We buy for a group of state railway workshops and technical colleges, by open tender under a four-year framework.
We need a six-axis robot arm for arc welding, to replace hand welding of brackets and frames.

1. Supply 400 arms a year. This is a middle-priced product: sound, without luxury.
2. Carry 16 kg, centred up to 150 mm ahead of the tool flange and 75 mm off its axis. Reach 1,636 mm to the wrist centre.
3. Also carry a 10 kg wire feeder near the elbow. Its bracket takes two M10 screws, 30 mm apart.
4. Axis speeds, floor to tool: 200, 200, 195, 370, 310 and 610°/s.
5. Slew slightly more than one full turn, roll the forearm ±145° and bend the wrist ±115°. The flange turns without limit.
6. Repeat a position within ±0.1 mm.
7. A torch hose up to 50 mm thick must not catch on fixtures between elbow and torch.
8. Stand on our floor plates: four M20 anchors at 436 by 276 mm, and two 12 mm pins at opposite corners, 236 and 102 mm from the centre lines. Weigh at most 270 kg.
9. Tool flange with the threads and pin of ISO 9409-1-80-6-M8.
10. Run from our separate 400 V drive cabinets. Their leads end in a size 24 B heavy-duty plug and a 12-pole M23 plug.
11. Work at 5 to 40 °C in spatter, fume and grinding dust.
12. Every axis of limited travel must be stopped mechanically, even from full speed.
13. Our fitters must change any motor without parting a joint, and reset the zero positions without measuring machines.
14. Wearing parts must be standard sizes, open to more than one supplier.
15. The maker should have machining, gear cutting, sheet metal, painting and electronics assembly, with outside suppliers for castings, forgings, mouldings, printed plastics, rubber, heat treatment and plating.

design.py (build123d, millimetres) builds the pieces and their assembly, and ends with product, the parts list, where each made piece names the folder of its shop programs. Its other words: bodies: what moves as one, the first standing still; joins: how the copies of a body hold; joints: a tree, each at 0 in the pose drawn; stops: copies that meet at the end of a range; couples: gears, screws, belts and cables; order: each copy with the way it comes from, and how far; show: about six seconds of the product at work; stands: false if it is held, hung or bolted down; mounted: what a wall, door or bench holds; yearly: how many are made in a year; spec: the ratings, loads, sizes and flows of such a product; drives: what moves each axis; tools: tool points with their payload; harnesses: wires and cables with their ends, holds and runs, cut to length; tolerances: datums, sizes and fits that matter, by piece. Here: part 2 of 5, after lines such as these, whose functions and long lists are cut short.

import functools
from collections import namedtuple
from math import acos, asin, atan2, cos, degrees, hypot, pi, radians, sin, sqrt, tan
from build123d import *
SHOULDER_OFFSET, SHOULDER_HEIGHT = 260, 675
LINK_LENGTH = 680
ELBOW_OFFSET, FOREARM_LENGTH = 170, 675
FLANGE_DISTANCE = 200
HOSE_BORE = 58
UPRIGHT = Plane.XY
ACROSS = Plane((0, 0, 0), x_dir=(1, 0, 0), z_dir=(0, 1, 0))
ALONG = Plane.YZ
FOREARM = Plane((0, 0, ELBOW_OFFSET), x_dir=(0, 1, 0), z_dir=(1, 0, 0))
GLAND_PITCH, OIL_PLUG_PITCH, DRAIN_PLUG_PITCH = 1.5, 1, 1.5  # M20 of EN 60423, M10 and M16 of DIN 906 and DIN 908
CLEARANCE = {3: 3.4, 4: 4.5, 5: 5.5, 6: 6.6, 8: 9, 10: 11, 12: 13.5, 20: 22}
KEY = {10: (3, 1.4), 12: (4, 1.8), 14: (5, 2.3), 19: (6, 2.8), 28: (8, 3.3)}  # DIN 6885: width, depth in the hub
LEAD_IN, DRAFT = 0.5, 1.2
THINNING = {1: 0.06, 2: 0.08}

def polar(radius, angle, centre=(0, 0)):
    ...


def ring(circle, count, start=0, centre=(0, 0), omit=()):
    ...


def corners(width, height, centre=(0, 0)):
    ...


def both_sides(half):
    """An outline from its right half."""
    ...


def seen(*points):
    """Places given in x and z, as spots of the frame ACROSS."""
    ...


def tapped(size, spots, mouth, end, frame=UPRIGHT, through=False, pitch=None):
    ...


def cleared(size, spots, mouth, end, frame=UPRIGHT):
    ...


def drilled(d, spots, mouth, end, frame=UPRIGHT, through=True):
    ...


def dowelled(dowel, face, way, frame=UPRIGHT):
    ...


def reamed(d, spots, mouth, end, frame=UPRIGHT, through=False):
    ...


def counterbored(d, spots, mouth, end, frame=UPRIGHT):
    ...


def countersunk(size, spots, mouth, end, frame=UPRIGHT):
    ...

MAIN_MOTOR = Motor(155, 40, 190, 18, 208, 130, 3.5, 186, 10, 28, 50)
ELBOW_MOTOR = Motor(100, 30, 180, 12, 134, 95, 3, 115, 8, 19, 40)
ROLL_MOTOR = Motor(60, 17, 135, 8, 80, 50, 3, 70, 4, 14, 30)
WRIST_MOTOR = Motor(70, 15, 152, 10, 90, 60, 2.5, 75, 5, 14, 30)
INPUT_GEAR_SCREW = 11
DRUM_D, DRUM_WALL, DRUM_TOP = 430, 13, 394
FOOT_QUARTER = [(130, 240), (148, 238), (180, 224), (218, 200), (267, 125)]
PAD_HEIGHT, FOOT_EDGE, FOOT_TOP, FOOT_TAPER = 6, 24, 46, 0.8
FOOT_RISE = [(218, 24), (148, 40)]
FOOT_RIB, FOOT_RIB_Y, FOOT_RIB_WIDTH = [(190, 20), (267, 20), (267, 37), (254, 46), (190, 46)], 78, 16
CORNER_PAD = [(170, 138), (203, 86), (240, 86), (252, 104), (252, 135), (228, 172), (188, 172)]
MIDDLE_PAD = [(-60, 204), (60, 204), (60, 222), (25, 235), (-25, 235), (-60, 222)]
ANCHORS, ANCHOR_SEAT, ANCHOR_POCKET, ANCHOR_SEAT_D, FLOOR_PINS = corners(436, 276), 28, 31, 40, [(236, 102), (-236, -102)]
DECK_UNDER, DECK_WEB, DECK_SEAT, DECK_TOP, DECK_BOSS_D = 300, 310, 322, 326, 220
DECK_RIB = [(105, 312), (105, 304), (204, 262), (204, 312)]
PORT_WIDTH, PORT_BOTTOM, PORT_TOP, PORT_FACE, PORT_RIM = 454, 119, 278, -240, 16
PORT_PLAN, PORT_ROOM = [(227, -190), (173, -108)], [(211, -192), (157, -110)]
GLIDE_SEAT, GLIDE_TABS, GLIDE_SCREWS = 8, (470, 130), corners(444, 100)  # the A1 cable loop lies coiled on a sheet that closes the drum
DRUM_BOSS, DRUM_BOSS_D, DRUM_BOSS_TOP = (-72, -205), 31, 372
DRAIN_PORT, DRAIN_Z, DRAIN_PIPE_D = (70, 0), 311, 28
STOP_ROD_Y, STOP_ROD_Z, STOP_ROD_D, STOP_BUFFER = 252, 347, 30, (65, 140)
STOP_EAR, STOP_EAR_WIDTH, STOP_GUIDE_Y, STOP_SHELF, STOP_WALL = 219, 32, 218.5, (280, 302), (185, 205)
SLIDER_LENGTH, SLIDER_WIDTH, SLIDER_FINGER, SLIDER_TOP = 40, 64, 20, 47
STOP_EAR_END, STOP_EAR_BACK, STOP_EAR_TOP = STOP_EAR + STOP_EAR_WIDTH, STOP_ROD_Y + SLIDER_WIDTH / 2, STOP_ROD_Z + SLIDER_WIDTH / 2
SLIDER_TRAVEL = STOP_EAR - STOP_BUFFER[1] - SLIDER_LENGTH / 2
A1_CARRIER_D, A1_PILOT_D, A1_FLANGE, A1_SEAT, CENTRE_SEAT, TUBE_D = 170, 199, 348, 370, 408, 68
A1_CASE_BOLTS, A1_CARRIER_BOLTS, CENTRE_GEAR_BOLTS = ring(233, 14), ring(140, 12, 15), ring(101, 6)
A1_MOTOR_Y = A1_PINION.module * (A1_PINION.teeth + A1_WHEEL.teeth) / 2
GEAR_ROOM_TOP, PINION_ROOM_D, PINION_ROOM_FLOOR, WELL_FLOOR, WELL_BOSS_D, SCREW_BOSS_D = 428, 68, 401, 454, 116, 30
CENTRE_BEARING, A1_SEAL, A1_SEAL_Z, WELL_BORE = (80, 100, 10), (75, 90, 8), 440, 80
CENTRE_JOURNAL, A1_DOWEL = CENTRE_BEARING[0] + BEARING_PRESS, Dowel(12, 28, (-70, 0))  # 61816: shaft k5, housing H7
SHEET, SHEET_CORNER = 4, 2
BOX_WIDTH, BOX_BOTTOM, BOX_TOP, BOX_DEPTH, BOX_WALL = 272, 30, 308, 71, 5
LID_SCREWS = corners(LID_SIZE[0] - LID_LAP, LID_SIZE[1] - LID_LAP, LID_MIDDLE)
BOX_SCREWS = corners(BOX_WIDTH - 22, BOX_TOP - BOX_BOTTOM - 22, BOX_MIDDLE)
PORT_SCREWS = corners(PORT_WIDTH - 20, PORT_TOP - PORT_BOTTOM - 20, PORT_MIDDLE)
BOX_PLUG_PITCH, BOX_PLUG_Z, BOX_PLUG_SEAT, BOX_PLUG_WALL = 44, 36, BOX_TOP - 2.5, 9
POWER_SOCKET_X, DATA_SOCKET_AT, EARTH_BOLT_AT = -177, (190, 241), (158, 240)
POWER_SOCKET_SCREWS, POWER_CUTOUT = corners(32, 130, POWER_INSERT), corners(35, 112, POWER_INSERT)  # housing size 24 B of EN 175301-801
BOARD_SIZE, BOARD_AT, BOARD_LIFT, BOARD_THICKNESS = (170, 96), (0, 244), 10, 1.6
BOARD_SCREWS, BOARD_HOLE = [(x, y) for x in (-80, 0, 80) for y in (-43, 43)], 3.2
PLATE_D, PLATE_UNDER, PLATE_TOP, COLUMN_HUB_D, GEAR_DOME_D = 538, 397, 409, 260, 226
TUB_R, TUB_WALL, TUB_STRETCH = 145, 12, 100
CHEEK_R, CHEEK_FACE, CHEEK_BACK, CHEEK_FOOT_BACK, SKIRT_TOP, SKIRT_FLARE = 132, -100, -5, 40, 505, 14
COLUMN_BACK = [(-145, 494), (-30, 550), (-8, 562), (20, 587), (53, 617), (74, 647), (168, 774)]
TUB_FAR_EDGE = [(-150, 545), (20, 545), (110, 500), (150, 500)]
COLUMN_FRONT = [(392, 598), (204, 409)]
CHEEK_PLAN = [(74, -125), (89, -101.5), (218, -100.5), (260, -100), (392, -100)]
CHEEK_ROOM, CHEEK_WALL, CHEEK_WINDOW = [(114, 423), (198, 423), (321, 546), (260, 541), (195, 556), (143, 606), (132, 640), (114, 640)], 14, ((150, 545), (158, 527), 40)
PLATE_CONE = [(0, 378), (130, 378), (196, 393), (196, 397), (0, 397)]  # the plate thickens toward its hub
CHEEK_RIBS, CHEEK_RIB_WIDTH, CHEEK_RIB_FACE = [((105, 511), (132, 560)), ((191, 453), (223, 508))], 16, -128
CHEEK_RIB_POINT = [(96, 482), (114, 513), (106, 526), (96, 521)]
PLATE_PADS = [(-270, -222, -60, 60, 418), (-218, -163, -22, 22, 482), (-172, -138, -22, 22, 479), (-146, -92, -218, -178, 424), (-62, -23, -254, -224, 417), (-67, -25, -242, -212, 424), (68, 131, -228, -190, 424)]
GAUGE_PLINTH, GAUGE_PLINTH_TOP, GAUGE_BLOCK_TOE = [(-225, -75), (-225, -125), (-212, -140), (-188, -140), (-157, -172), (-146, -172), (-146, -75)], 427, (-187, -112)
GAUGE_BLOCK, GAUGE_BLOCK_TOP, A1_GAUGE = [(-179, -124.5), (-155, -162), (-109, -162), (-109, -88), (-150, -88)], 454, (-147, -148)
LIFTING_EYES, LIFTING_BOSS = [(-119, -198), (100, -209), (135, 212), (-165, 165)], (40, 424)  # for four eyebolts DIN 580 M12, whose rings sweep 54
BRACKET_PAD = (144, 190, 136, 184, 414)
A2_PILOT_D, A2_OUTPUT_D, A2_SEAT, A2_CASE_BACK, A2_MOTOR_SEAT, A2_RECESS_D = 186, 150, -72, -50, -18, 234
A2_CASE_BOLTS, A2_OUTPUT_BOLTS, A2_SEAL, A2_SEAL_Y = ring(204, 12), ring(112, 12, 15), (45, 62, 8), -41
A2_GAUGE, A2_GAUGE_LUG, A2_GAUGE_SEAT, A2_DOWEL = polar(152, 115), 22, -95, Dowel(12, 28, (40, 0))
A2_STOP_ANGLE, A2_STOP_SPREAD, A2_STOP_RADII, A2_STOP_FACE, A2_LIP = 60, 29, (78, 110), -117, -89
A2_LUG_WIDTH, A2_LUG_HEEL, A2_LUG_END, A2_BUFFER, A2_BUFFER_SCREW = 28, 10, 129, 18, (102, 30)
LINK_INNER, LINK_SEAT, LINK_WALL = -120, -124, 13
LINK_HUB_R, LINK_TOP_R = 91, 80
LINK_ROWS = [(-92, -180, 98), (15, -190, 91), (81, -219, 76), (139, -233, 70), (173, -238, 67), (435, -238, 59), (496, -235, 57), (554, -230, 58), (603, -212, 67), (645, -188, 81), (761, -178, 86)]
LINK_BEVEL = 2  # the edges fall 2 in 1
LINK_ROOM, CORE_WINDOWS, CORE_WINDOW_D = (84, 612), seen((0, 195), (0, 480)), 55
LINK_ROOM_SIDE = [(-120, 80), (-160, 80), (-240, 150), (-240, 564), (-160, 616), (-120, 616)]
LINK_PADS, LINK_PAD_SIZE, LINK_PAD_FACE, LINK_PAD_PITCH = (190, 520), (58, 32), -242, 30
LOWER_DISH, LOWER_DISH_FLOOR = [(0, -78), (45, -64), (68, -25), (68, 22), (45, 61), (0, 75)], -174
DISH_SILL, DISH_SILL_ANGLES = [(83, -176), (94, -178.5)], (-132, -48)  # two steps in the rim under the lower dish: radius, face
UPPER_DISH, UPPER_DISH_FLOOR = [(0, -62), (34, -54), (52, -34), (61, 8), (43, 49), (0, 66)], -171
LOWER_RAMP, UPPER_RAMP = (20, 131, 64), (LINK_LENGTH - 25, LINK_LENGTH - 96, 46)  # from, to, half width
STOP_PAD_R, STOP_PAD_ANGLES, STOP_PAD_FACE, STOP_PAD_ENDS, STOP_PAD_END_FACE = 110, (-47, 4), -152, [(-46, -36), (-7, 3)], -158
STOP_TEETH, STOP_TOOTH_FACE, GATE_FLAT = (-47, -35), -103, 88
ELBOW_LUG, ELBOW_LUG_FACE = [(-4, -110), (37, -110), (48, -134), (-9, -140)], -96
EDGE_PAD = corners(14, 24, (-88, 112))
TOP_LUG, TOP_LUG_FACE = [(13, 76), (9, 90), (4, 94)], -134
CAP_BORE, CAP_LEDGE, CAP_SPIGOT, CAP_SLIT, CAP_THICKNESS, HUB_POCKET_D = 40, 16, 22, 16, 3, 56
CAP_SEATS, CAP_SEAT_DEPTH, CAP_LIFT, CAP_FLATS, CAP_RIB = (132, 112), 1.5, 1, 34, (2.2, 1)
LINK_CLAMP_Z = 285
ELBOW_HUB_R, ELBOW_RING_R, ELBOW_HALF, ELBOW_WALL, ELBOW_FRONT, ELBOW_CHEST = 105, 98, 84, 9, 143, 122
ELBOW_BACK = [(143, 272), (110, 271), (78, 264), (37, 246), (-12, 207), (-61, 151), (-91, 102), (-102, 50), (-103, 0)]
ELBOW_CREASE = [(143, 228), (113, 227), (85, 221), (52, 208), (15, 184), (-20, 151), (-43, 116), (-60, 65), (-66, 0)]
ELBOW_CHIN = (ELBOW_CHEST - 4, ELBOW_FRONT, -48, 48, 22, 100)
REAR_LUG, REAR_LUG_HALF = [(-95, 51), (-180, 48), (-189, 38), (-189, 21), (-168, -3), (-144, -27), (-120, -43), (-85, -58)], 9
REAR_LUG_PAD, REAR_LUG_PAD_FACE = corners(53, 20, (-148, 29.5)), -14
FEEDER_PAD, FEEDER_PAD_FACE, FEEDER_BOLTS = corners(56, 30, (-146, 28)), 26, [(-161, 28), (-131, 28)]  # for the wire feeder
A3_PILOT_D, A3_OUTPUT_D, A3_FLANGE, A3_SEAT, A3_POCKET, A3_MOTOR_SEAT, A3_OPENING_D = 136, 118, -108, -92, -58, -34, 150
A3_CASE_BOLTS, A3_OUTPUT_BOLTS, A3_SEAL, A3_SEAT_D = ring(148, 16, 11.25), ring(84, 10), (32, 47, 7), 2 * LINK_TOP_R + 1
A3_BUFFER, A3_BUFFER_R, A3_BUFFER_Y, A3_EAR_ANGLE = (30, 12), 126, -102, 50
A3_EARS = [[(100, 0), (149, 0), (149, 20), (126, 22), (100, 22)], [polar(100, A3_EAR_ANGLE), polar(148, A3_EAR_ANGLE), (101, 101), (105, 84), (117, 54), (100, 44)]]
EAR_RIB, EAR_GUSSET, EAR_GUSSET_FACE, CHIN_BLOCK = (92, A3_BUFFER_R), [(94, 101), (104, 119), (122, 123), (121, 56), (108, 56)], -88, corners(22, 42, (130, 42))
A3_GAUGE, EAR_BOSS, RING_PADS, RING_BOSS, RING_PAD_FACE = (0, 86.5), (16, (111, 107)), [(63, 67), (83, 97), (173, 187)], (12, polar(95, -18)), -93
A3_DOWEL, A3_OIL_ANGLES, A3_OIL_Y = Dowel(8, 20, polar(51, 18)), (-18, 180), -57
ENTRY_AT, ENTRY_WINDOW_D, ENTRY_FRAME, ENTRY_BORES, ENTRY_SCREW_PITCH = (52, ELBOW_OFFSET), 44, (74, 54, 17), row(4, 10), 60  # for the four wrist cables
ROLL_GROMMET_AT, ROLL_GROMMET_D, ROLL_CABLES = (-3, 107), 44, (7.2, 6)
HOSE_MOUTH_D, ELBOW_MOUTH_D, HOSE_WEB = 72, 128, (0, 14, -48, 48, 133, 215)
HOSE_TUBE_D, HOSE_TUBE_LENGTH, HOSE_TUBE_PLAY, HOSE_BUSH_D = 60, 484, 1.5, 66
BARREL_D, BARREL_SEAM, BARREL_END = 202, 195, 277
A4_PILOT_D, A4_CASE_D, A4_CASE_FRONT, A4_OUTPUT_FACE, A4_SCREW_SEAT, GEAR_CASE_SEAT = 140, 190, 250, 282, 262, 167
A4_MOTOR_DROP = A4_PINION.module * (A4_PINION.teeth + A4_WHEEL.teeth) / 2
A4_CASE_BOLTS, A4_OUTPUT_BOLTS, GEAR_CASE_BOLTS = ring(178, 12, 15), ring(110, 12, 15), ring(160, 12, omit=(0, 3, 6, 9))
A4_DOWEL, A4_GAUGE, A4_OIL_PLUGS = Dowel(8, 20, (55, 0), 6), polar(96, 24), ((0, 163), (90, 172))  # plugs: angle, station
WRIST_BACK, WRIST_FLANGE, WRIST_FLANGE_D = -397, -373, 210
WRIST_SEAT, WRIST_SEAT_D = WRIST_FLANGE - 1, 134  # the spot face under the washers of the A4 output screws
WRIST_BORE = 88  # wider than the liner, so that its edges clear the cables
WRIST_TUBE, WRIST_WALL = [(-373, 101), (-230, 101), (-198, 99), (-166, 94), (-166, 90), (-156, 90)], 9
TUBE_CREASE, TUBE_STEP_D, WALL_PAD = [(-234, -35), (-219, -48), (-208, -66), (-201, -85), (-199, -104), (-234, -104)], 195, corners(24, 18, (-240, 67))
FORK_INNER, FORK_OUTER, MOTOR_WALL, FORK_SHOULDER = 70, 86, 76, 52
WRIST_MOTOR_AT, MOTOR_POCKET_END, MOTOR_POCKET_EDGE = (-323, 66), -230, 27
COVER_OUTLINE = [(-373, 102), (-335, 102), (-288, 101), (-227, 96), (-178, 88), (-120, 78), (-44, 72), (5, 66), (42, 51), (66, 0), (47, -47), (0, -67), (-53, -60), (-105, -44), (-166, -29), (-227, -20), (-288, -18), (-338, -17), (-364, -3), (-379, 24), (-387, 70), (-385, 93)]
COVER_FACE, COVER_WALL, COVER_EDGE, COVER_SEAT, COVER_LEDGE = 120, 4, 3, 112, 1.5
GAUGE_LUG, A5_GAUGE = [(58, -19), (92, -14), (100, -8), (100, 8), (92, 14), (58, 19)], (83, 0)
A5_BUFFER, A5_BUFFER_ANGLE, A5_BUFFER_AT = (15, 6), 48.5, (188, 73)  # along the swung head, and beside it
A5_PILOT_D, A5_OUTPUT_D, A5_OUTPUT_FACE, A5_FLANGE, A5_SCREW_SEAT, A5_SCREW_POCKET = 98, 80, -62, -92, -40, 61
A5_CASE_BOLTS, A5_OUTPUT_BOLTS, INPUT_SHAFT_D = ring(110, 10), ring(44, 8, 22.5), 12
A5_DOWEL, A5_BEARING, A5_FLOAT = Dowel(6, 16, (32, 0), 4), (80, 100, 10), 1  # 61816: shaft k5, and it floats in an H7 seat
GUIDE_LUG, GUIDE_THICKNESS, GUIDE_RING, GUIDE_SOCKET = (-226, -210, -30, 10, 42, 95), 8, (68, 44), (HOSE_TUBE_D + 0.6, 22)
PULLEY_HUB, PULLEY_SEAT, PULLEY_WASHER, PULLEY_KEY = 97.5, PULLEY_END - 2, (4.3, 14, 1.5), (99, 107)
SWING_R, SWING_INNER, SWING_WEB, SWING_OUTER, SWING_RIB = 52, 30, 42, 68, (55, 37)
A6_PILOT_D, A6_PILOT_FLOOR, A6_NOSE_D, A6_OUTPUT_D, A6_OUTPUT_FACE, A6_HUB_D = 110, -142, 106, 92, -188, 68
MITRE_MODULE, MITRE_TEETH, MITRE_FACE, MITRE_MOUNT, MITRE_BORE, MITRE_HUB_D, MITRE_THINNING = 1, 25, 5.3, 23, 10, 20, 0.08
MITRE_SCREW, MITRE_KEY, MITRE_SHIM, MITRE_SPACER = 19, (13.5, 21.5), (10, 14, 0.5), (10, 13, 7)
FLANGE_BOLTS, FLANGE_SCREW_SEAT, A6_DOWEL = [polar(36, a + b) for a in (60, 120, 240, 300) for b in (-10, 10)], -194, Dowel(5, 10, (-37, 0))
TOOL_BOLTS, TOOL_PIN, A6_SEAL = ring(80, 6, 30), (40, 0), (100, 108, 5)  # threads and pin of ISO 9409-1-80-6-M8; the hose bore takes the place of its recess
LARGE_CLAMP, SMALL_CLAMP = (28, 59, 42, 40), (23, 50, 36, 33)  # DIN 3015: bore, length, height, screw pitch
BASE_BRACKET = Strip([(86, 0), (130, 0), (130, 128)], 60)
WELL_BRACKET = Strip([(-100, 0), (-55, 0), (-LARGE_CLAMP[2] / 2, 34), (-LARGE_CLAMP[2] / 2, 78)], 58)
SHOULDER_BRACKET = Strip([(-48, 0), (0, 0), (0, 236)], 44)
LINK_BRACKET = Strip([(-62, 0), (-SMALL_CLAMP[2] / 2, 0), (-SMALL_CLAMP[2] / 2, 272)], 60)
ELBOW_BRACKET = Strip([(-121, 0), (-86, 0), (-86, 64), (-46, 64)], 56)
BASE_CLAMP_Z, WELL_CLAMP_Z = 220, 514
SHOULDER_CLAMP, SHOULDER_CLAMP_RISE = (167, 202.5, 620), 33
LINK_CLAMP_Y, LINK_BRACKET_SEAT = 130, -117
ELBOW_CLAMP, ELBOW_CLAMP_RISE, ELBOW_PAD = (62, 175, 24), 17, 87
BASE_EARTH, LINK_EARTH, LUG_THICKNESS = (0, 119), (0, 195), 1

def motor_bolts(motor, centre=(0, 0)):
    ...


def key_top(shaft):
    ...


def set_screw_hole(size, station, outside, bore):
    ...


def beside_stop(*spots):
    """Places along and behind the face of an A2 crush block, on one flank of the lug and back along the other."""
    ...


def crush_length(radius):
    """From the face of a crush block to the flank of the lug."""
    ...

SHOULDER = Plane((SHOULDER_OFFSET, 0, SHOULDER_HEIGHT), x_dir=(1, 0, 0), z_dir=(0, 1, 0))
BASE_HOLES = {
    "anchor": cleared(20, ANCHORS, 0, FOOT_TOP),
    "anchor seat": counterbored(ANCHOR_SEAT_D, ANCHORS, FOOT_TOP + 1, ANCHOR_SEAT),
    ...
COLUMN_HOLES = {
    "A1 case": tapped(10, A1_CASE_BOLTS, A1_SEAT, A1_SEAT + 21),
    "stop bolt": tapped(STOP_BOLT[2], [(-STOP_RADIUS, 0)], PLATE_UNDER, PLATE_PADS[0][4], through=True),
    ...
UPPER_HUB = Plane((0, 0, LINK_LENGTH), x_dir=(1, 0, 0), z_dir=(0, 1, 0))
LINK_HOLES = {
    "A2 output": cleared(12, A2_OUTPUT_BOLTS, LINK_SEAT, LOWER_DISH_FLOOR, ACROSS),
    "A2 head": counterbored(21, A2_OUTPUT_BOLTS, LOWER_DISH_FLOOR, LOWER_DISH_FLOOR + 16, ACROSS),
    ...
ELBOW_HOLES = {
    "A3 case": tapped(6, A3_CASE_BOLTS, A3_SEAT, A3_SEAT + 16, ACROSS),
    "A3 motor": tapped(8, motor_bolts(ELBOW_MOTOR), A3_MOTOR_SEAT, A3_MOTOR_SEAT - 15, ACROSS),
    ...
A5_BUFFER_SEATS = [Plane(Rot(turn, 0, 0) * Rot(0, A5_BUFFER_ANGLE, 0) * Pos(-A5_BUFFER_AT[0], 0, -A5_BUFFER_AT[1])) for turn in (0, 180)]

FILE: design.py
TOOL_FLANGE_HOLES = {
    "tool": tapped(8, TOOL_BOLTS, -FLANGE_DISTANCE, A6_OUTPUT_FACE, through=True),
    "pin": reamed(8, [TOOL_PIN], -FLANGE_DISTANCE, A6_OUTPUT_FACE, through=True),
    "screw": cleared(5, FLANGE_BOLTS, -FLANGE_DISTANCE, A6_OUTPUT_FACE),
    "head": counterbored(9.5, FLANGE_BOLTS, -FLANGE_DISTANCE, FLANGE_SCREW_SEAT),
    "dowel": reamed(A6_DOWEL.d, [A6_DOWEL.spot], -FLANGE_DISTANCE, A6_OUTPUT_FACE, through=True),
}
INTERFACE_HOLES = {
    "base": countersunk(5, PORT_SCREWS, SHEET, 0),
    "box": cleared(5, BOX_SCREWS, SHEET, 0),
    "power socket": tapped(4, POWER_SOCKET_SCREWS, SHEET, 0, through=True),
    "data socket": tapped(20, [DATA_SOCKET_AT], SHEET, 0, UPRIGHT, True, GLAND_PITCH),
    "earth bolt": tapped(10, [EARTH_BOLT_AT], SHEET, 0, through=True),
    "board": tapped(3, [(x + BOARD_AT[0], y + BOARD_AT[1]) for x, y in BOARD_SCREWS], SHEET, 0, through=True),
}
BOX_HOLES = {
    "plate": tapped(5, BOX_SCREWS, 0, 14),
    "lid": tapped(5, LID_SCREWS, BOX_DEPTH, BOX_DEPTH - 13.5),
    "plug": tapped(20, seen(*[(k * BOX_PLUG_PITCH, BOX_PLUG_Z) for k in (-1, 0, 1)]), BOX_PLUG_SEAT, BOX_TOP - 14, ACROSS, True, GLAND_PITCH),
    "plug seat": counterbored(32, seen(*[(k * BOX_PLUG_PITCH, BOX_PLUG_Z) for k in (-1, 0, 1)]), BOX_TOP + 1, BOX_PLUG_SEAT, ACROSS),
}
GLIDE_HOLES = {"screw": countersunk(5, GLIDE_SCREWS, SHEET, 0)}
LID_HOLES = {"screw": countersunk(5, LID_SCREWS, SHEET, 0)}
SLIDER_HOLES = {"rod": counterbored(STOP_ROD_D + 0.05, [(0, 0)], SLIDER_LENGTH / 2, -SLIDER_LENGTH / 2 - 1, ALONG)}
A2_BUFFER_HOLES = {face: countersunk(4, [A2_BUFFER_SCREW], i * A2_BUFFER / 2, 0) for face, i in (("top", 1), ("underside", -1))}
# Threads of the bought units
WRIST_MOTOR_HOLES = {"screw": tapped(WRIST_MOTOR.screw, motor_bolts(WRIST_MOTOR), 0, -WRIST_MOTOR.flange, through=True)}
A1_CARRIER_HOLES = {"screw": tapped(12, A1_CARRIER_BOLTS, DECK_SEAT, DECK_SEAT + 22), "dowel": dowelled(A1_DOWEL, DECK_SEAT, 1), "drain": drilled(8, [DRAIN_PORT], DECK_SEAT, 386)}
A1_INPUT_HOLES = {"screw": tapped(6, CENTRE_GEAR_BOLTS, CENTRE_SEAT, 394, through=True)}
A2_INPUT_HOLES = {"set screw": set_screw_hole(5, INPUT_GEAR_SCREW, A2_SEAL[0], MAIN_MOTOR.shaft)}
A3_INPUT_HOLES = {"set screw": set_screw_hole(3, INPUT_GEAR_SCREW, A3_SEAL[0], ELBOW_MOTOR.shaft)}
A2_OUTPUT_HOLES = {"screw": tapped(12, A2_OUTPUT_BOLTS, LINK_SEAT, LINK_SEAT + 22), "dowel": dowelled(A2_DOWEL, LINK_SEAT, 1)}
A3_OUTPUT_HOLES = {"screw": tapped(10, A3_OUTPUT_BOLTS, LINK_SEAT, LINK_SEAT + 18), "dowel": dowelled(A3_DOWEL, LINK_SEAT, 1)}
A4_OUTPUT_HOLES = {"screw": tapped(8, A4_OUTPUT_BOLTS, A4_OUTPUT_FACE, A4_OUTPUT_FACE - 17), "dowel": dowelled(A4_DOWEL, A4_OUTPUT_FACE, -1)}
A5_OUTPUT_HOLES = {"screw": tapped(8, A5_OUTPUT_BOLTS, A5_OUTPUT_FACE, A5_OUTPUT_FACE - 13), "dowel": dowelled(A5_DOWEL, A5_OUTPUT_FACE, -1)}
A6_OUTPUT_HOLES = {"screw": tapped(5, FLANGE_BOLTS, A6_OUTPUT_FACE, A6_OUTPUT_FACE + 12), "dowel": dowelled(A6_DOWEL, A6_OUTPUT_FACE, 1)}
INPUT_SHAFT_HOLES = {"screw": tapped(4, [(0, 0)], PULLEY_SEAT - 0.5, PULLEY_SEAT - 10)}
MITRE_HOLES = {"set screw": set_screw_hole(3, MITRE_SCREW, MITRE_HUB_D, MITRE_BORE)}


def bracket_holes(strip, foot, clamp_spots, *earth):
    """Holes in the foot; threads in the last leg for the clamp and an earth screw."""
    (x, z), upright = strip.path[-1], strip.path[-1][0] == strip.path[-2][0]
    through_leg = (x, x - strip.thickness, ALONG) if upright else (z + strip.thickness, z, UPRIGHT)
    return {"foot": cleared(6, foot, strip.thickness, 0), "clamp": tapped(6, [*clamp_spots, *earth], *through_leg, True)}


BASE_BRACKET_HOLES = bracket_holes(BASE_BRACKET, [(-y, x) for x, y in BASE_HOLES["bracket"].spots], ring(LARGE_CLAMP[3], 2, 90, (0, DECK_UNDER - BASE_CLAMP_Z)), BASE_EARTH)
WELL_BRACKET_HOLES = bracket_holes(WELL_BRACKET, COLUMN_HOLES["well bracket"].spots, ring(LARGE_CLAMP[3], 2, 0, (0, WELL_CLAMP_Z - WELL_FLOOR)))
SHOULDER_BRACKET_HOLES = bracket_holes(SHOULDER_BRACKET, [(-32.5, -11), (-32.5, 11)], ring(SMALL_CLAMP[3], 2, 90 - SHOULDER_CLAMP_RISE, (0, SHOULDER_CLAMP[2] - BRACKET_PAD[4])))
LINK_BRACKET_HOLES = bracket_holes(LINK_BRACKET, [(-46, -18), (-46, 18)], ring(SMALL_CLAMP[3], 2, 90, (0, LINK_CLAMP_Y - LINK_BRACKET_SEAT)), LINK_EARTH)
ELBOW_BRACKET_HOLES = bracket_holes(ELBOW_BRACKET, [(-110, -12), (-110, 12)], ring(SMALL_CLAMP[3], 2, 90 - ELBOW_CLAMP_RISE, (-ELBOW_CLAMP[0], 0)))


# ================================================================ sketches and features that many pieces share
def level(z):
    return Plane.XY.offset(z)


def side(y):
    """The plane at y, drawn in x and z; it faces -y."""
    return Plane.XZ.offset(-y)


def outline(plane, points, radius=0):
    with BuildSketch(plane) as sketch:
        with BuildLine():
            Polyline(*(points if area(points) > 0 else points[::-1]), close=True)
        make_face()
        if radius:
            fillet(sketch.vertices(), radius)
    return sketch.sketch


def curve(plane, points):
    with BuildSketch(plane) as sketch:
        with BuildLine():
            Spline(*points, periodic=True)
        make_face()
    return sketch.sketch


def dish(plane, half, z=0, margin=0):
    """A smooth outline from its right half, which starts at the bottom."""
    points = [(x, y + z) for x, y in inset(both_sides(half), margin)[:len(half)]]
    with BuildSketch(plane) as sketch:
        with BuildLine():
            Spline(*points, tangents=[(1, 0), (-1, 0)], tangent_scalars=[1, 1])
            mirror(about=Plane.YZ)
        make_face()
    return sketch.sketch


def disc(plane, d, *centres):
    with BuildSketch(plane) as sketch:
        with Locations(*(centres or [(0, 0)])):
            Circle(d / 2)
    return sketch.sketch


def slot(plane, start, end, width):
    with BuildSketch(plane) as sketch:
        SlotCenterPoint(((start[0] + end[0]) / 2, (start[1] + end[1]) / 2), end, width)
    return sketch.sketch


def sector(plane, inner, outer, start, end):
    with BuildSketch(plane) as sketch:
        with BuildLine():
            for radius in (inner, outer):
                CenterArc((0, 0), radius, start, end - start)
            for angle in (start, end):
                Line(polar(inner, angle), polar(outer, angle))
        make_face()
    return sketch.sketch


def area(points):
    return sum(a[0] * b[1] - b[0] * a[1] for a, b in zip(points, [*points[1:], points[0]])) / 2


def inset(points, distance, closed=True):
    """The points of a smooth curve, moved inward."""
    turn, moved = 1 if area(points) > 0 else -1, []
    for k, (x, y) in enumerate(points):
        before = points[k - 1 if closed else max(k - 1, 0)]
        after = points[(k + 1) % len(points) if closed else min(k + 1, len(points) - 1)]
        way = sum((Vector(b[0] - a[0], b[1] - a[1]).normalized() for a, b in ((before, (x, y)), ((x, y), after)) if a != b), Vector()).normalized()
        moved.append((x - turn * distance * way.Y, y + turn * distance * way.X))
    return moved


def up(sketch, height, mode=Mode.ADD, taper=0):
    extrude(sketch, height, dir=(0, 0, 1), mode=mode, taper=taper)


def across(sketch, width, mode=Mode.ADD, taper=0):
    return extrude(sketch, width, dir=(0, 1, 0), mode=mode, taper=taper)


def block(x0, x1, y0, y1, z0, z1, mode=Mode.ADD, radius=0):
    up(outline(level(z0), [(x0, y0), (x1, y0), (x1, y1), (x0, y1)], radius), z1 - z0, mode)

def boss(d, start, end, frame=UPRIGHT, at=((0, 0),), mode=Mode.ADD):
    extrude(disc(frame.offset(start), d, *at), end - start, dir=frame.z_dir, mode=mode)


def bore(d, start, end, frame=UPRIGHT, at=((0, 0),)):
    boss(d, start, end, frame, at, Mode.SUBTRACT)


def spun(points):
    """A solid of revolution about z, from radii and stations."""
    with BuildPart() as solid:
        revolve(outline(Plane.XZ, points), Axis.Z)
    return solid.part


def seat(d, mouth, floor, frame=UPRIGHT, at=(0, 0)):
    """A machined register, with a lead-in at its mouth."""
    r, way = d / 2, 1 if floor > mouth else -1
    add(frame.location * Pos(*at) * spun([(0, mouth), (r + LEAD_IN, mouth), (r, mouth + way * LEAD_IN), (r, floor), (0, floor)]), mode=Mode.SUBTRACT)


def pilot_drill(holes):
    """The drill that opens a hole: its diameter, and its depth to the shoulder."""
    depth = abs(holes.end - holes.mouth)
    if holes.kind == "tap":
        return round(holes.d - holes.pitch + 0.01, 1), depth + (0 if holes.through else 3 * holes.pitch)
    if holes.kind == "ream":
        return round(holes.d - (0.2 if holes.d <= 13 else 0.5), 1), depth + (0 if holes.through else 1)
    return CLEARANCE[holes.d] if holes.kind == "sink" else holes.d, depth


def drill(table):
    """Sinks every hole of a table. Threads are plain, at their major diameter."""
    for holes in table.values():
        r, depth, (d, deep) = holes.d / 2, abs(holes.end - holes.mouth), pilot_drill(holes)
        if holes.kind == "sink":
            wall = [(2.24 * r, 0), (d / 2, 2.24 * r - d / 2), (d / 2, depth), (0, depth)]  # ISO 10642
        elif holes.kind == "notch":
            wall = [(r, 0), (0, depth)]
        elif deep > depth:
            wall = [(r, 0), (r, depth), (d / 2, depth), (d / 2, deep), (0, deep + d / 2 / tan(radians(70)))]
        else:
            wall = [(r, 0), (r, depth), (0, depth + r / tan(radians(59)) * (holes.kind == "drill" and not holes.through))]
        way = 1 if holes.end > holes.mouth else -1
        tool = spun([(x, holes.mouth + way * z) for x, z in [(0, 0), *wall]])
        add([holes.frame.location * Pos(*spot) * tool for spot in holes.spots], mode=Mode.SUBTRACT)


def contour(steps, inside=False, cones={}):
    """Radii and stations along stepped diameters, with a lead-in on every edge that stands out."""
    stations, radii, way, points = steps[::2], [d / 2 for d in steps[1::2]], -1 if inside else 1, []
    for k, r in enumerate(radii):
        start, end = stations[k:k + 2]
        rises = (way * (r - radii[n]) if 0 <= n < len(radii) else LEAD_IN for n in (k - 1, k + 1))
        low, high = (rise if rise < 0.8 else LEAD_IN for rise in rises)
        if start in cones and k == 0:
            points += [(r - way * cones[start], start), (r, start + 2 * cones[start])]
        else:
            points += [(r - way * low, start), (r, start + low)] if low > 0 else [(r, start)]
        if end in cones:
            points += [(r, end - 2 * cones[end]), (r - way * cones[end], end)]
        else:
            points += [(r, end - high), (r - way * high, end)] if high > 0 else [(r, end)]
    return [p for k, p in enumerate(points) if k == 0 or hypot(p[0] - points[k - 1][0], p[1] - points[k - 1][1]) > 1e-6]


def half_section(turned):
    inner = contour(turned.inside, True, turned.flares) if turned.inside else [(0, turned.outside[0]), (0, turned.outside[-1])]
    return outline(Plane.XZ, contour(turned.outside, cones=turned.cones) + inner[::-1])


def keyway(shaft, start, end):
    width, depth = KEY[shaft]
    block(0, shaft / 2 + depth, -width / 2, width / 2, start, end, Mode.SUBTRACT)


def key(shaft, start, end):
    block(0, key_top(shaft), -KEY[shaft][0] / 2, KEY[shaft][0] / 2, start, end)


def flank_angle(module, teeth, radius, thinning):
    """Half the angle that a 20 degree involute tooth spans at this radius."""
    base, involute = module * teeth / 2 * cos(radians(20)), lambda a: tan(a) - a
    return degrees((pi / 2 - thinning / module) / teeth + involute(radians(20)) - involute(acos(min(base / radius, 1))))


def cut_teeth(gear):
    """Cuts the gaps of a spur gear; a tooth stands on +x."""
    pitch, half = gear.module * gear.teeth / 2, 180 / gear.teeth
    root, base = pitch - 1.25 * gear.module, pitch * cos(radians(20))
    radii = (max(root, base), pitch, pitch + 1.25 * gear.module)
    with BuildSketch(level(gear.start)) as gap:
        with BuildLine():
            angles = [half - flank_angle(gear.module, gear.teeth, r, THINNING[gear.module]) for r in radii]
            left, right = ([polar(r, half + way * a) for r, a in zip(radii, angles)] for way in (1, -1))
            ThreePointArc(*left)
            ThreePointArc(*right)
            Line(left[2], right[2])
            Polyline(left[0], *([polar(root, half + angles[0]), polar(root, half - angles[0])] if base > root else []), right[0])
        make_face()
    tool = extrude(gap.sketch, gear.end - gear.start, dir=(0, 0, 1), mode=Mode.PRIVATE)
    add([Rot(0, 0, 2 * half * k) * tool for k in range(gear.teeth)], mode=Mode.SUBTRACT)


# ================================================================ castings: as poured with stock on the machined faces, then machined
# The pattern maker rounds inside corners, which are drawn sharp
def glide_outline(room=0):
    with BuildSketch() as plan:
        Circle(DRUM_D / 2 + room)
        Rectangle(GLIDE_TABS[0], 2 * (MIDDLE_PAD[0][1] - 3 + room), mode=Mode.INTERSECT)
        Rectangle(*[size + 2 * room for size in GLIDE_TABS])
        fillet(plan.vertices(), 6)
    return plan.sketch


def base_casting(stock=0):
    inside = DRUM_D - 2 * DRUM_WALL
    foot = both_sides([*[(x, -y) for x, y in FOOT_QUARTER], *FOOT_QUARTER[::-1]])
    with BuildPart() as base:
        # Foot with its facets, ribs and pads
        up(outline(level(FOOT_EDGE), foot), FOOT_TOP - FOOT_EDGE)
        extrude(outline(side(0), both_sides(FOOT_RISE)), DRUM_D, both=True, mode=Mode.INTERSECT)
        up(outline(level(PAD_HEIGHT), foot), FOOT_EDGE - PAD_HEIGHT)
        loft([outline(level(FOOT_EDGE), foot), outline(level(FOOT_TOP), [(x * FOOT_TAPER, y * FOOT_TAPER) for x, y in foot])], ruled=True)
        for i, j in corners(2, 2):
            across(outline(side(j * FOOT_RIB_Y - FOOT_RIB_WIDTH / 2), [(i * x, z) for x, z in FOOT_RIB]), FOOT_RIB_WIDTH)
            up(outline(level(-stock), [(i * x, j * y) for x, y in CORNER_PAD]), PAD_HEIGHT + stock)
        for j in (-1, 1):
            up(outline(level(-stock), [(x, j * y) for x, y in MIDDLE_PAD]), PAD_HEIGHT + stock)
        # The pockets of the anchors are cast with draft, and only their floors are faced
        for spot in ANCHORS:
            up(disc(level(ANCHOR_POCKET), ANCHOR_SEAT_D, spot), FOOT_TOP - ANCHOR_SEAT, Mode.SUBTRACT, -3)
        # Drum and connector housing
        boss(DRUM_D, PAD_HEIGHT, DRUM_TOP)
        up(outline(level(PORT_BOTTOM), both_sides([(PORT_WIDTH / 2, PORT_FACE - stock), *PORT_PLAN])), PORT_TOP - PORT_BOTTOM)
        up(disc(level(PORT_TOP), DRUM_BOSS_D, DRUM_BOSS), DRUM_BOSS_TOP - PORT_TOP, taper=DRAFT)
        # A shelf and a wall tie the ears of the trailing stop to the drum, and leave the buffers room to bulge; the slider's guide
        # The shelf steps in over the anchors, so that a socket reaches them
        up(outline(level(STOP_SHELF[0]), both_sides([(STOP_EAR_END, STOP_EAR_BACK), (STOP_EAR_END, STOP_WALL[0]), (STOP_EAR - 10, STOP_WALL[0]), polar(DRUM_D / 2 - 5, 30)])), STOP_SHELF[1] - STOP_SHELF[0])
        block(-STOP_EAR, STOP_EAR, *STOP_WALL, STOP_SHELF[1], STOP_EAR_TOP)
        for x in (STOP_EAR, -STOP_EAR_END):
            block(x, x + STOP_EAR_WIDTH, STOP_WALL[0], STOP_EAR_BACK, STOP_SHELF[1], STOP_EAR_TOP)
        block(-SLIDER_TRAVEL - 10, SLIDER_TRAVEL + 10, STOP_WALL[1], STOP_GUIDE_Y, STOP_SHELF[1], STOP_EAR_TOP)
        # Seat of the glide sheet, rooms under and over the ribbed deck, the way in from the connectors, and the pipe of the oil drain
        up(glide_outline(2), GLIDE_SEAT, Mode.SUBTRACT)
        revolve(outline(Plane.XZ, [(0, -20), (inside / 2, -20), (inside / 2, DECK_WEB - 8), (inside / 2 - 8, DECK_WEB), (0, DECK_WEB)]), Axis.Z, mode=Mode.SUBTRACT)
        revolve(outline(Plane.XZ, [(0, DECK_TOP), (inside / 2 - 4, DECK_TOP), (inside / 2, DECK_TOP + 4), (inside / 2, DRUM_TOP), (0, DRUM_TOP)]), Axis.Z, mode=Mode.SUBTRACT)
        up(outline(level(PORT_BOTTOM + PORT_RIM), both_sides([(PORT_ROOM[0][0], PORT_FACE - 10), *PORT_ROOM]), 6), PORT_TOP - PORT_BOTTOM - 2 * PORT_RIM, Mode.SUBTRACT)
        boss(DRAIN_PIPE_D, DECK_BOSS_D / 2 + 3, DRUM_D / 2 - 3, ALONG, [(0, DRAIN_Z)])
        block(DECK_BOSS_D / 2 - 5, DECK_BOSS_D / 2 + 3, -DRAIN_PIPE_D / 2, DRAIN_PIPE_D / 2, DECK_UNDER, DECK_WEB)
        boss(DECK_BOSS_D, DECK_UNDER - stock, DECK_WEB)
        for angle in range(0, 360, 60):
            extrude(outline(Plane.XZ.rotated((0, 0, angle)), DECK_RIB), 5, both=True)
        bore(TUBE_D - 2 * stock, DECK_UNDER - stock, DECK_TOP)
    return base.part


def make_base():
    with BuildPart() as base:
        add(base_casting())
        seat(A1_CARRIER_D, DECK_TOP, DECK_SEAT)
        drill(BASE_HOLES)
    return base.part


def column_profile(y):
    """The column from the side: the slope of the tub, the round of the cheek and its undercut front."""
    centre = (SHOULDER_OFFSET, SHOULDER_HEIGHT)
    with BuildSketch(side(y)) as profile:
        with BuildLine():
            Polyline(polar(CHEEK_R, 0, centre), *COLUMN_FRONT, (-TUB_R - 2, PLATE_TOP), (-TUB_R - 2, COLUMN_BACK[0][1]), *COLUMN_BACK[1:], polar(CHEEK_R, 122, centre))
            CenterArc(centre, CHEEK_R, 0, 122)
        make_face()
    return profile.sketch


def column_casting(stock=0):
    top, motor = SHOULDER_HEIGHT + CHEEK_R + 1, (0, A1_MOTOR_Y)
    plan = lambda z, flare, back: outline(level(z), [CHEEK_PLAN[0], *[(x, y - flare) for x, y in CHEEK_PLAN[1:]], (CHEEK_PLAN[-1][0], back), (98, back), (98, -66), (52, -124)])
    with BuildPart() as room:
        across(outline(side(CHEEK_FACE + CHEEK_WALL), CHEEK_ROOM, 8), CHEEK_FOOT_BACK - CHEEK_FACE)
        back = [(CHEEK_FOOT_BACK - CHEEK_WALL, PLATE_TOP), (CHEEK_BACK - CHEEK_WALL, SKIRT_TOP), (CHEEK_BACK - CHEEK_WALL, top)]
        extrude(outline(ALONG, [*back, (CHEEK_FACE, top), (CHEEK_FACE, PLATE_TOP)]), SHOULDER_OFFSET + CHEEK_R, dir=(1, 0, 0), mode=Mode.INTERSECT)
        across(slot(side(CHEEK_FACE + CHEEK_WALL), *CHEEK_WINDOW), CHEEK_FOOT_BACK - CHEEK_FACE)
    with BuildPart() as column:
        # Tub round the A1 motor, low on the far side
        up(slot(level(PLATE_TOP), (0, 0), (0, TUB_STRETCH), 2 * TUB_R), top - PLATE_TOP)
        up(slot(level(PLATE_TOP), (0, 0), (0, TUB_STRETCH), 2 * (TUB_R - TUB_WALL)), top - PLATE_TOP, Mode.SUBTRACT)
        across(outline(side(CHEEK_BACK), [*TUB_FAR_EDGE, (TUB_FAR_EDGE[-1][0], top), (TUB_FAR_EDGE[0][0], top)]), PLATE_D / 2, Mode.SUBTRACT)
        block(CHEEK_PLAN[0][0], TUB_R, -TUB_R, CHEEK_BACK, PLATE_TOP, top, Mode.SUBTRACT)
        # Cheek, on a flared skirt
        loft([plan(PLATE_TOP, SKIRT_FLARE, CHEEK_FOOT_BACK), plan(SKIRT_TOP, 0, CHEEK_BACK)], ruled=True)
        up(plan(SKIRT_TOP, 0, CHEEK_BACK), top - SKIRT_TOP)
        across(column_profile(-PLATE_D / 2), PLATE_D, Mode.INTERSECT)
        add(room.part, mode=Mode.SUBTRACT)
        for rib in (*[slot(side(CHEEK_RIB_FACE), *ends, CHEEK_RIB_WIDTH) for ends in CHEEK_RIBS], outline(side(CHEEK_RIB_FACE), CHEEK_RIB_POINT)):
            across(rib, CHEEK_FACE + 3 - CHEEK_RIB_FACE)
        # Plate with its pads and the bosses of the lifting eyes
        boss(PLATE_D, PLATE_UNDER, PLATE_TOP)
        for *extent, height in PLATE_PADS:
            block(*extent, PLATE_UNDER, height, radius=4)
        block(*BRACKET_PAD[:4], PLATE_TOP, BRACKET_PAD[4] + stock, radius=4)
        boss(LIFTING_BOSS[0], PLATE_UNDER, LIFTING_BOSS[1], at=LIFTING_EYES[2:])
        up(outline(level(PLATE_TOP), GAUGE_PLINTH), GAUGE_PLINTH_TOP - PLATE_TOP)
        loft([outline(level(PLATE_TOP), [GAUGE_BLOCK_TOE, *GAUGE_BLOCK[1:]]), outline(level(GAUGE_BLOCK_TOP), GAUGE_BLOCK)], ruled=True)
        # Hub, gear room and motor seat of A1
        boss(COLUMN_HUB_D, A1_SEAT - stock, PLATE_UNDER)
        add(spun(PLATE_CONE))
        boss(GEAR_DOME_D, PLATE_TOP, WELL_FLOOR - 10)
        boss(WELL_BOSS_D, PLATE_TOP, WELL_FLOOR + stock)
        boss(MAIN_MOTOR.pilot + 18, PLATE_TOP, WELL_FLOOR + stock, at=[motor])
        boss(SCREW_BOSS_D, PLATE_TOP, WELL_FLOOR + stock, at=[s for name in ("A1 motor", "well bracket", "oil plug") for s in COLUMN_HOLES[name].spots])
        bore(A1_PILOT_D - 2 * stock, A1_SEAT - stock, GEAR_ROOM_TOP - stock)
        bore(WELL_BORE - 2 * stock, A1_SEAT, WELL_FLOOR + stock)
        bore(PINION_ROOM_D - 2 * stock, PINION_ROOM_FLOOR + stock, WELL_FLOOR + stock, at=[motor])
        # Stop lug with a heel behind each block, gauge lug, and seat of the A2 reducer
        heel = (A2_STOP_RADII[1], crush_length(A2_STOP_RADII[1]) - A2_LUG_HEEL)
        lug = beside_stop(*[(r, crush_length(r)) for r in A2_STOP_RADII], heel, polar(A2_LUG_END, A2_STOP_SPREAD - 11))
        across(outline(SHOULDER.offset(A2_STOP_FACE), seen(*lug)), CHEEK_FACE - A2_STOP_FACE)
        across(slot(SHOULDER.offset(A2_STOP_FACE), *seen([0.83 * v for v in A2_GAUGE], A2_GAUGE), A2_GAUGE_LUG), A2_GAUGE_SEAT + 2 - A2_STOP_FACE)
        bore(A2_RECESS_D - 2 * stock, A2_SEAT + stock, CHEEK_FOOT_BACK, SHOULDER)
        bore(A2_PILOT_D - 2 * stock, A2_LIP + stock, 0, SHOULDER)
        bore(2 * A2_STOP_RADII[0], A2_STOP_FACE, 0, SHOULDER)
    return column.part


def make_column():
    with BuildPart() as column:
        add(column_casting())
        seat(A1_PILOT_D, A1_SEAT, GEAR_ROOM_TOP)
        seat(CENTRE_BEARING[1], GEAR_ROOM_TOP, A1_SEAL_Z - 1)
        seat(A1_SEAL[1], A1_SEAL_Z - 1, A1_SEAL_Z + A1_SEAL[2])
        seat(MAIN_MOTOR.pilot, WELL_FLOOR, WELL_FLOOR - 4, at=(0, A1_MOTOR_Y))
        seat(A2_PILOT_D, A2_SEAT, A2_LIP, SHOULDER)
        drill(COLUMN_HOLES)
    return column.part


def link_half_width(z):
    return LINK_HUB_R + (LINK_TOP_R - LINK_HUB_R) * min(z / LINK_ROWS[7][0], 1)


def link_bevels(wall=0):
    """The outer face of the link arm with its two bevelled edges, as a body to trim with."""
    sections = []
    for z, face, half in LINK_ROWS:
        edge = half - wall * 0.6
        sections.append(outline(level(z), both_sides([(edge, face + wall), (edge + (LINK_INNER - face - 2 * wall) / LINK_BEVEL, LINK_INNER - wall)])))
    with BuildPart() as body:
        loft(sections, ruled=True)
    return body.part


def link_room():
    with BuildPart() as room:
        across(outline(side(LINK_PAD_FACE), both_sides([(link_half_width(z) - LINK_WALL, z) for z in LINK_ROOM]), 20), LINK_INNER - LINK_PAD_FACE)
        add(link_bevels(LINK_WALL), mode=Mode.INTERSECT)
        extrude(outline(ALONG, LINK_ROOM_SIDE), LINK_HUB_R, both=True, mode=Mode.INTERSECT)
    return room.part


def link_casting(stock=0):
    waist, far = LINK_ROWS[7][0], LINK_PAD_FACE - 3
    with BuildPart() as link:
        with BuildSketch(side(LINK_INNER)):
            with BuildLine():
                CenterArc((0, 0), LINK_HUB_R, 180, 180)
                CenterArc((0, LINK_LENGTH), LINK_TOP_R, 0, 180)
                for i in (-1, 1):
                    Polyline((i * LINK_HUB_R, 0), (i * LINK_TOP_R, waist), (i * LINK_TOP_R, LINK_LENGTH))
            make_face()
        extrude(amount=LINK_INNER - far, taper=DRAFT)
        add(link_bevels(), mode=Mode.INTERSECT)
        # A dish for the bolts at each hub, which runs out in a ramp
        for half, z, floor, (start, end, width) in ((LOWER_DISH, 0, LOWER_DISH_FLOOR, LOWER_RAMP), (UPPER_DISH, LINK_LENGTH, UPPER_DISH_FLOOR, UPPER_RAMP)):
            loft([dish(side(floor), half, z), dish(side(far), half, z, -2)], ruled=True, mode=Mode.SUBTRACT)
            way = 1 if end > start else -1
            loft([slot(side(y), (0, start - way * 25), (0, centre), 2 * r) for y, centre, r in ((floor - 4, start - way * 12, width - 4), (far, end - way * (width - 16), width))], ruled=True, mode=Mode.SUBTRACT)
        for radius, face in DISH_SILL:
            across(sector(side(face), CAP_SEATS[0] / 2, radius, *DISH_SILL_ANGLES), -12, Mode.SUBTRACT, -2 * DRAFT)
        # Pads for hose brackets
        for z in LINK_PADS:
            across(outline(side(LINK_PAD_FACE + 14), corners(*LINK_PAD_SIZE, (0, z)), 2), -14 - stock, taper=DRAFT)
        # Curved pads beside the lower hub, with a block at each end; the pad on the edge, and the gauge lug on top
        for (start, end), face, set_back in ((STOP_PAD_ANGLES, STOP_PAD_FACE, 0), *[(angles, STOP_PAD_END_FACE, 1) for angles in STOP_PAD_ENDS]):
            for angles in ((start, end), (180 - end, 180 - start)):
                pad = across(sector(side(LINK_INNER), LINK_HUB_R - 3 - set_back, STOP_PAD_R - set_back, *angles), face - LINK_INNER, Mode.PRIVATE, DRAFT)
                add(pad.chamfer(0.5, None, pad.edges().group_by(Axis.Y)[0]))
        across(outline(side(LINK_INNER), EDGE_PAD), STOP_PAD_FACE - LINK_INNER, taper=DRAFT)
        across(outline(side(LINK_INNER), [(x, z + LINK_LENGTH) for x, z in both_sides(TOP_LUG)], 4), TOP_LUG_FACE - LINK_INNER, taper=DRAFT)
        # Stop teeth with the rib that backs them, elbow stop lug, bracket seat, the cored room and its windows
        start, end = STOP_TEETH
        with BuildSketch(side(LINK_INNER)) as stop:
            add(sector(UPRIGHT, A2_STOP_RADII[0], LINK_HUB_R, 180 - start, 360 + start))
            add([sector(UPRIGHT, *A2_STOP_RADII, *angles) for angles in ((start, end), (180 - end, 180 - start))])
        across(stop.sketch, STOP_TOOTH_FACE - LINK_INNER, taper=DRAFT)
        across(outline(side(LINK_INNER), [(x, z + LINK_LENGTH) for x, z in ELBOW_LUG], 3), ELBOW_LUG_FACE - LINK_INNER, taper=DRAFT)
        across(outline(side(LINK_INNER), corners(52, 66, (-40, LINK_CLAMP_Z)), 4), LINK_BRACKET_SEAT + stock - LINK_INNER, taper=DRAFT)
        add(link_room(), mode=Mode.SUBTRACT)
        for frame, floor in ((ACROSS, LOWER_DISH_FLOOR), (UPPER_HUB, UPPER_DISH_FLOOR)):
            bore(HUB_POCKET_D - 2 * stock, floor + CAP_LEDGE + stock, LINK_INNER, frame)
        bore(CORE_WINDOW_D - 2 * stock, LINK_INNER - LINK_WALL - 1, LINK_INNER, ACROSS, CORE_WINDOWS)
    return link.part


def make_link_arm():
    with BuildPart() as link:
        add(link_casting())
        for frame, d, floor, cap_seat in zip((ACROSS, UPPER_HUB), (A2_OUTPUT_D, A3_OUTPUT_D), (LOWER_DISH_FLOOR, UPPER_DISH_FLOOR), CAP_SEATS):
            seat(d, LINK_INNER, LINK_SEAT, frame)
            bore(cap_seat, floor, floor + CAP_SEAT_DEPTH, frame)
            seat(CAP_BORE, floor + CAP_SEAT_DEPTH, floor + CAP_LEDGE, frame)
        # The flat that takes the gate off the stop rib
        block(-LINK_HUB_R / 2, LINK_HUB_R / 2, LINK_INNER - 1, STOP_TOOTH_FACE, -STOP_PAD_R, -GATE_FLAT, Mode.SUBTRACT)
        drill(LINK_HOLES)
    return link.part


def elbow_shell(wall, front):
    """The curved back of the elbow housing: round like the barrel across its crown, flat on both sides."""
    crown, crease, half, r = inset(ELBOW_BACK, wall, False), inset(ELBOW_CREASE, wall * 0.6, False), ELBOW_HALF - wall, BARREL_D / 2 - wall
    sections = []
    for k in range(-4, 5):
        angle = asin(half / r) * k / 4
        share = (1 - cos(angle)) / (1 - cos(asin(half / r)))
        points = [(a[0] + share * (b[0] - a[0]), a[1] + share * (b[1] - a[1])) for a, b in zip(crown, crease)]
        points = [(ELBOW_FRONT + 6, points[0][1]), *points[1:-1], (points[-1][0], -2)]
        with BuildSketch(side(r * sin(angle))) as section:
            with BuildLine():
                add(Edge.make_spline([Vector(p) for p in points], parameters=list(range(len(points)))))
                Polyline(points[-1], (ELBOW_FRONT + 6, -2), points[0])
            make_face()
        sections.append(section.sketch)
    with BuildPart() as shell:
        loft(sections)
        block(-2 * ELBOW_HUB_R, front, -BARREL_D, BARREL_D, wall, 2 * BARREL_D, Mode.INTERSECT)
    return shell.part


def elbow_room(stock=0):
    """What the core leaves hollow."""
    front, motor_z = ELBOW_FRONT + stock, ELBOW_OFFSET - A4_MOTOR_DROP
    with BuildPart() as room:
        add(elbow_shell(ELBOW_WALL, ELBOW_CHEST - ELBOW_WALL))
        boss(2 * (ELBOW_HUB_R - ELBOW_WALL), A3_MOTOR_SEAT, ELBOW_HALF - ELBOW_WALL, ACROSS)
        bore(2 * ELBOW_RING_R, -ELBOW_HALF, A3_MOTOR_SEAT, ACROSS)
        bore(A3_OPENING_D - 6, A3_MOTOR_SEAT - 1, A3_MOTOR_SEAT + stock, ACROSS)
        boss(A3_OPENING_D, 0, ELBOW_PAD + 5, ACROSS)
        boss(ELBOW_MOUTH_D - 2 * stock, ELBOW_CHEST - 20, front, FOREARM)
        # The web for the hose tube, and under it the way by which the A4 motor comes out at the back
        block(HOSE_WEB[0] - 3, *HOSE_WEB[1:], Mode.SUBTRACT)
        boss(HOSE_MOUTH_D, -ELBOW_HUB_R, HOSE_WEB[0] - stock, FOREARM)
        boss(HOSE_BORE, HOSE_WEB[0] - stock, HOSE_WEB[1], FOREARM)
        extrude(outline(ALONG.offset(-ELBOW_HUB_R), corners(ROLL_MOTOR.size + 4, ROLL_MOTOR.size + 4, (0, motor_z)), 7), ELBOW_HUB_R + front + 5, dir=(1, 0, 0))
        block(-ELBOW_HUB_R, HOSE_WEB[0] - 3, -ROLL_MOTOR.size / 2 - 2, ROLL_MOTOR.size / 2 + 2, motor_z, ELBOW_OFFSET)
        boss(A3_PILOT_D - 2 * stock, A3_SEAT - stock, A3_POCKET - stock, ACROSS)
        boss(A3_SEAL[0] + 8 - 2 * stock, A3_POCKET - stock, A3_MOTOR_SEAT + stock, ACROSS)
    return room.part


def elbow_outside(stock=0):
    front = ELBOW_FRONT + stock
    with BuildPart() as elbow:
        add(elbow_shell(0, front))
        block(ELBOW_CHEST, front, -ELBOW_HALF, ELBOW_HALF, 0, 124, Mode.SUBTRACT)
        # Stub of the barrel, its rim, and the chin under it
        with BuildSketch(FOREARM.offset(ELBOW_CHEST)):
            Circle(BARREL_D / 2)
            Rectangle(2 * ELBOW_HALF, BARREL_D, align=(Align.CENTER, Align.MAX), mode=Mode.INTERSECT)
        extrude(amount=front - ELBOW_CHEST)
        boss(BARREL_D + 5, ELBOW_FRONT - 5, front, FOREARM)
        block(ELBOW_CHIN[0], front, *ELBOW_CHIN[2:])
        # Hub, with the ring that carries the reducer
        hub = [(0, A3_SEAT + 2), (ELBOW_RING_R - 0.5, A3_SEAT + 2), (ELBOW_RING_R, -ELBOW_HALF - 2), (ELBOW_HUB_R - 1.5, -ELBOW_HALF + 12), (ELBOW_HUB_R, 0), (ELBOW_HUB_R - 1.5, ELBOW_HALF - 8), (ELBOW_RING_R, ELBOW_HALF), (0, ELBOW_HALF)]
        add(ACROSS.location * Rot(0, 0, -90) * spun(hub))
        boss(A3_SEAT_D, A3_SEAT - stock, -ELBOW_HALF, ACROSS)
        # Rear lug, buffer ears with their rib and gusset, and the pads and bosses on the ring
        extrude(outline(side(0), REAR_LUG), REAR_LUG_HALF, both=True, taper=3)
        across(outline(side(0), REAR_LUG_PAD), REAR_LUG_PAD_FACE, taper=3)
        for ear in A3_EARS:
            across(outline(side(A3_BUFFER_Y - 13), ear), 35)
        across(sector(side(A3_BUFFER_Y - 15), *EAR_RIB, 0, A3_EAR_ANGLE), 37)
        across(outline(side(EAR_GUSSET_FACE), EAR_GUSSET, 3), 6)
        across(disc(side(A3_SEAT), *EAR_BOSS), 6)
        across(outline(side(EAR_GUSSET_FACE - 2), CHIN_BLOCK, 7), 14)
        boss(18, A3_SEAT - stock, -ELBOW_HALF + 2, ACROSS, seen(A3_GAUGE))
        for pad in (*[sector(side(-ELBOW_HALF + 12), ELBOW_RING_R - 4, ELBOW_RING_R + 3, *angles) for angles in RING_PADS], disc(side(-ELBOW_HALF + 12), *RING_BOSS)):
            across(pad, RING_PAD_FACE + ELBOW_HALF - 12, taper=DRAFT)
        # Seats of the cable bracket, the cable entry and the wire feeder
        for size, centre, root in (((36, 46), (103, ELBOW_CLAMP[2]), ELBOW_HALF - 2), ((78, 58), ENTRY_AT, ELBOW_HALF - ELBOW_WALL)):
            across(outline(side(root), corners(*size, centre), 3), ELBOW_PAD + stock - root, taper=DRAFT)
        across(outline(side(0), FEEDER_PAD, 5), FEEDER_PAD_FACE + stock, taper=3)
    return elbow.part

def make_elbow_housing():
    with BuildPart() as elbow:
        add(elbow_outside())
        add(elbow_room(), mode=Mode.SUBTRACT)
        seat(A3_PILOT_D, A3_SEAT, A3_POCKET, ACROSS)
        seat(A3_SEAL[1], A3_POCKET, A3_POCKET + A3_SEAL[2], ACROSS)
        bore(ELBOW_MOTOR.pilot, A3_MOTOR_SEAT - 4, A3_MOTOR_SEAT, ACROSS)
        seat(ELBOW_MOUTH_D, ELBOW_FRONT, ELBOW_CHEST, FOREARM)
        bore(HOSE_BUSH_D, *HOSE_WEB[:2], FOREARM)
        for d, spot in ((ENTRY_WINDOW_D, ENTRY_AT), (ROLL_GROMMET_D, ROLL_GROMMET_AT)):
            bore(d, ELBOW_HALF - ELBOW_WALL - 1, ELBOW_PAD, ACROSS, seen(spot))
        drill(ELBOW_HOLES)
    return elbow.part


def wrist_casting(stock=0):
    tube_end, outer, turns = WRIST_TUBE[-1][0], FORK_OUTER + stock, (Rot(0, 0, 0), Rot(180, 0, 0))
    with BuildPart() as cheek:
        across(curve(side(-outer), inset(COVER_OUTLINE, -COVER_LEDGE)), outer - FORK_SHOULDER)
        block(tube_end, 2 * SWING_R, -FORK_INNER, 0, -BARREL_D, BARREL_D, Mode.SUBTRACT)
    with BuildPart() as pocket:
        across(outline(side(-MOTOR_WALL - 1.5), [(WRIST_FLANGE, MOTOR_POCKET_EDGE), (MOTOR_POCKET_END, MOTOR_POCKET_EDGE), (MOTOR_POCKET_END, 130), (WRIST_FLANGE, 130)], 10), BARREL_D)
        across(outline(side(-MOTOR_WALL - 1.5), corners(WRIST_MOTOR.size + 6, WRIST_MOTOR.size, WRIST_MOTOR_AT), 12), 1.5 + stock, Mode.SUBTRACT)
        across(outline(side(-MOTOR_WALL - 1.5), WALL_PAD), 3, Mode.SUBTRACT)
    with BuildPart() as room:
        add(ALONG.location * spun([(0, WRIST_FLANGE), *[(r - WRIST_WALL, x) for x, r in (*WRIST_TUBE[:3], WRIST_TUBE[-1])], (0, tube_end)]))
        block(WRIST_BACK, 0, -MOTOR_WALL + 4, MOTOR_WALL - 4, -BARREL_D, BARREL_D, Mode.INTERSECT)
        for i in (1, -1):
            block(*GUIDE_LUG[:2], *sorted(i * y for y in GUIDE_LUG[2:4]), *sorted(i * z for z in GUIDE_LUG[4:]), Mode.SUBTRACT)
    with BuildPart() as wrist:
        add(ALONG.location * spun([(0, WRIST_FLANGE), *[(r, x) for x, r in WRIST_TUBE], (0, tube_end)]))
        # Beside each motor's sockets the tube is set back behind a curved crease
        for i in (1, -1):
            across(outline(side(-i * A5_BUFFER[0]), [(x, i * z) for x, z in TUBE_CREASE]), -i * FORK_OUTER, Mode.SUBTRACT)
        boss(TUBE_STEP_D, WRIST_FLANGE, TUBE_CREASE[-2][0] + 1, ALONG)
        block(WRIST_BACK, 0, -FORK_OUTER + 2, FORK_OUTER - 2, -BARREL_D, BARREL_D, Mode.INTERSECT)
        add([turn * cheek.part for turn in turns])
        across(outline(side(-outer), GAUGE_LUG), outer - FORK_INNER)
        add([room.part, *[turn * pocket.part for turn in turns]], mode=Mode.SUBTRACT)
        boss(WRIST_FLANGE_D, WRIST_BACK - stock, WRIST_FLANGE, ALONG)
        boss(WRIST_SEAT_D - 1, WRIST_BACK, WRIST_SEAT + stock, ALONG)
        bore(WRIST_BORE - 2 * stock, WRIST_BACK - stock, WRIST_FLANGE + stock, ALONG)
        # Scoops that let the head swing back, each with a boss for its buffer
        for face in A5_BUFFER_SEATS:
            bore(2 * A5_BUFFER_AT[1] + 2, -20, 100, Plane(face.location * Pos(0, 0, A5_BUFFER_AT[1]) * ALONG.location))
            boss(A5_BUFFER[0] + 3, -20, 0, face)
    return wrist.part
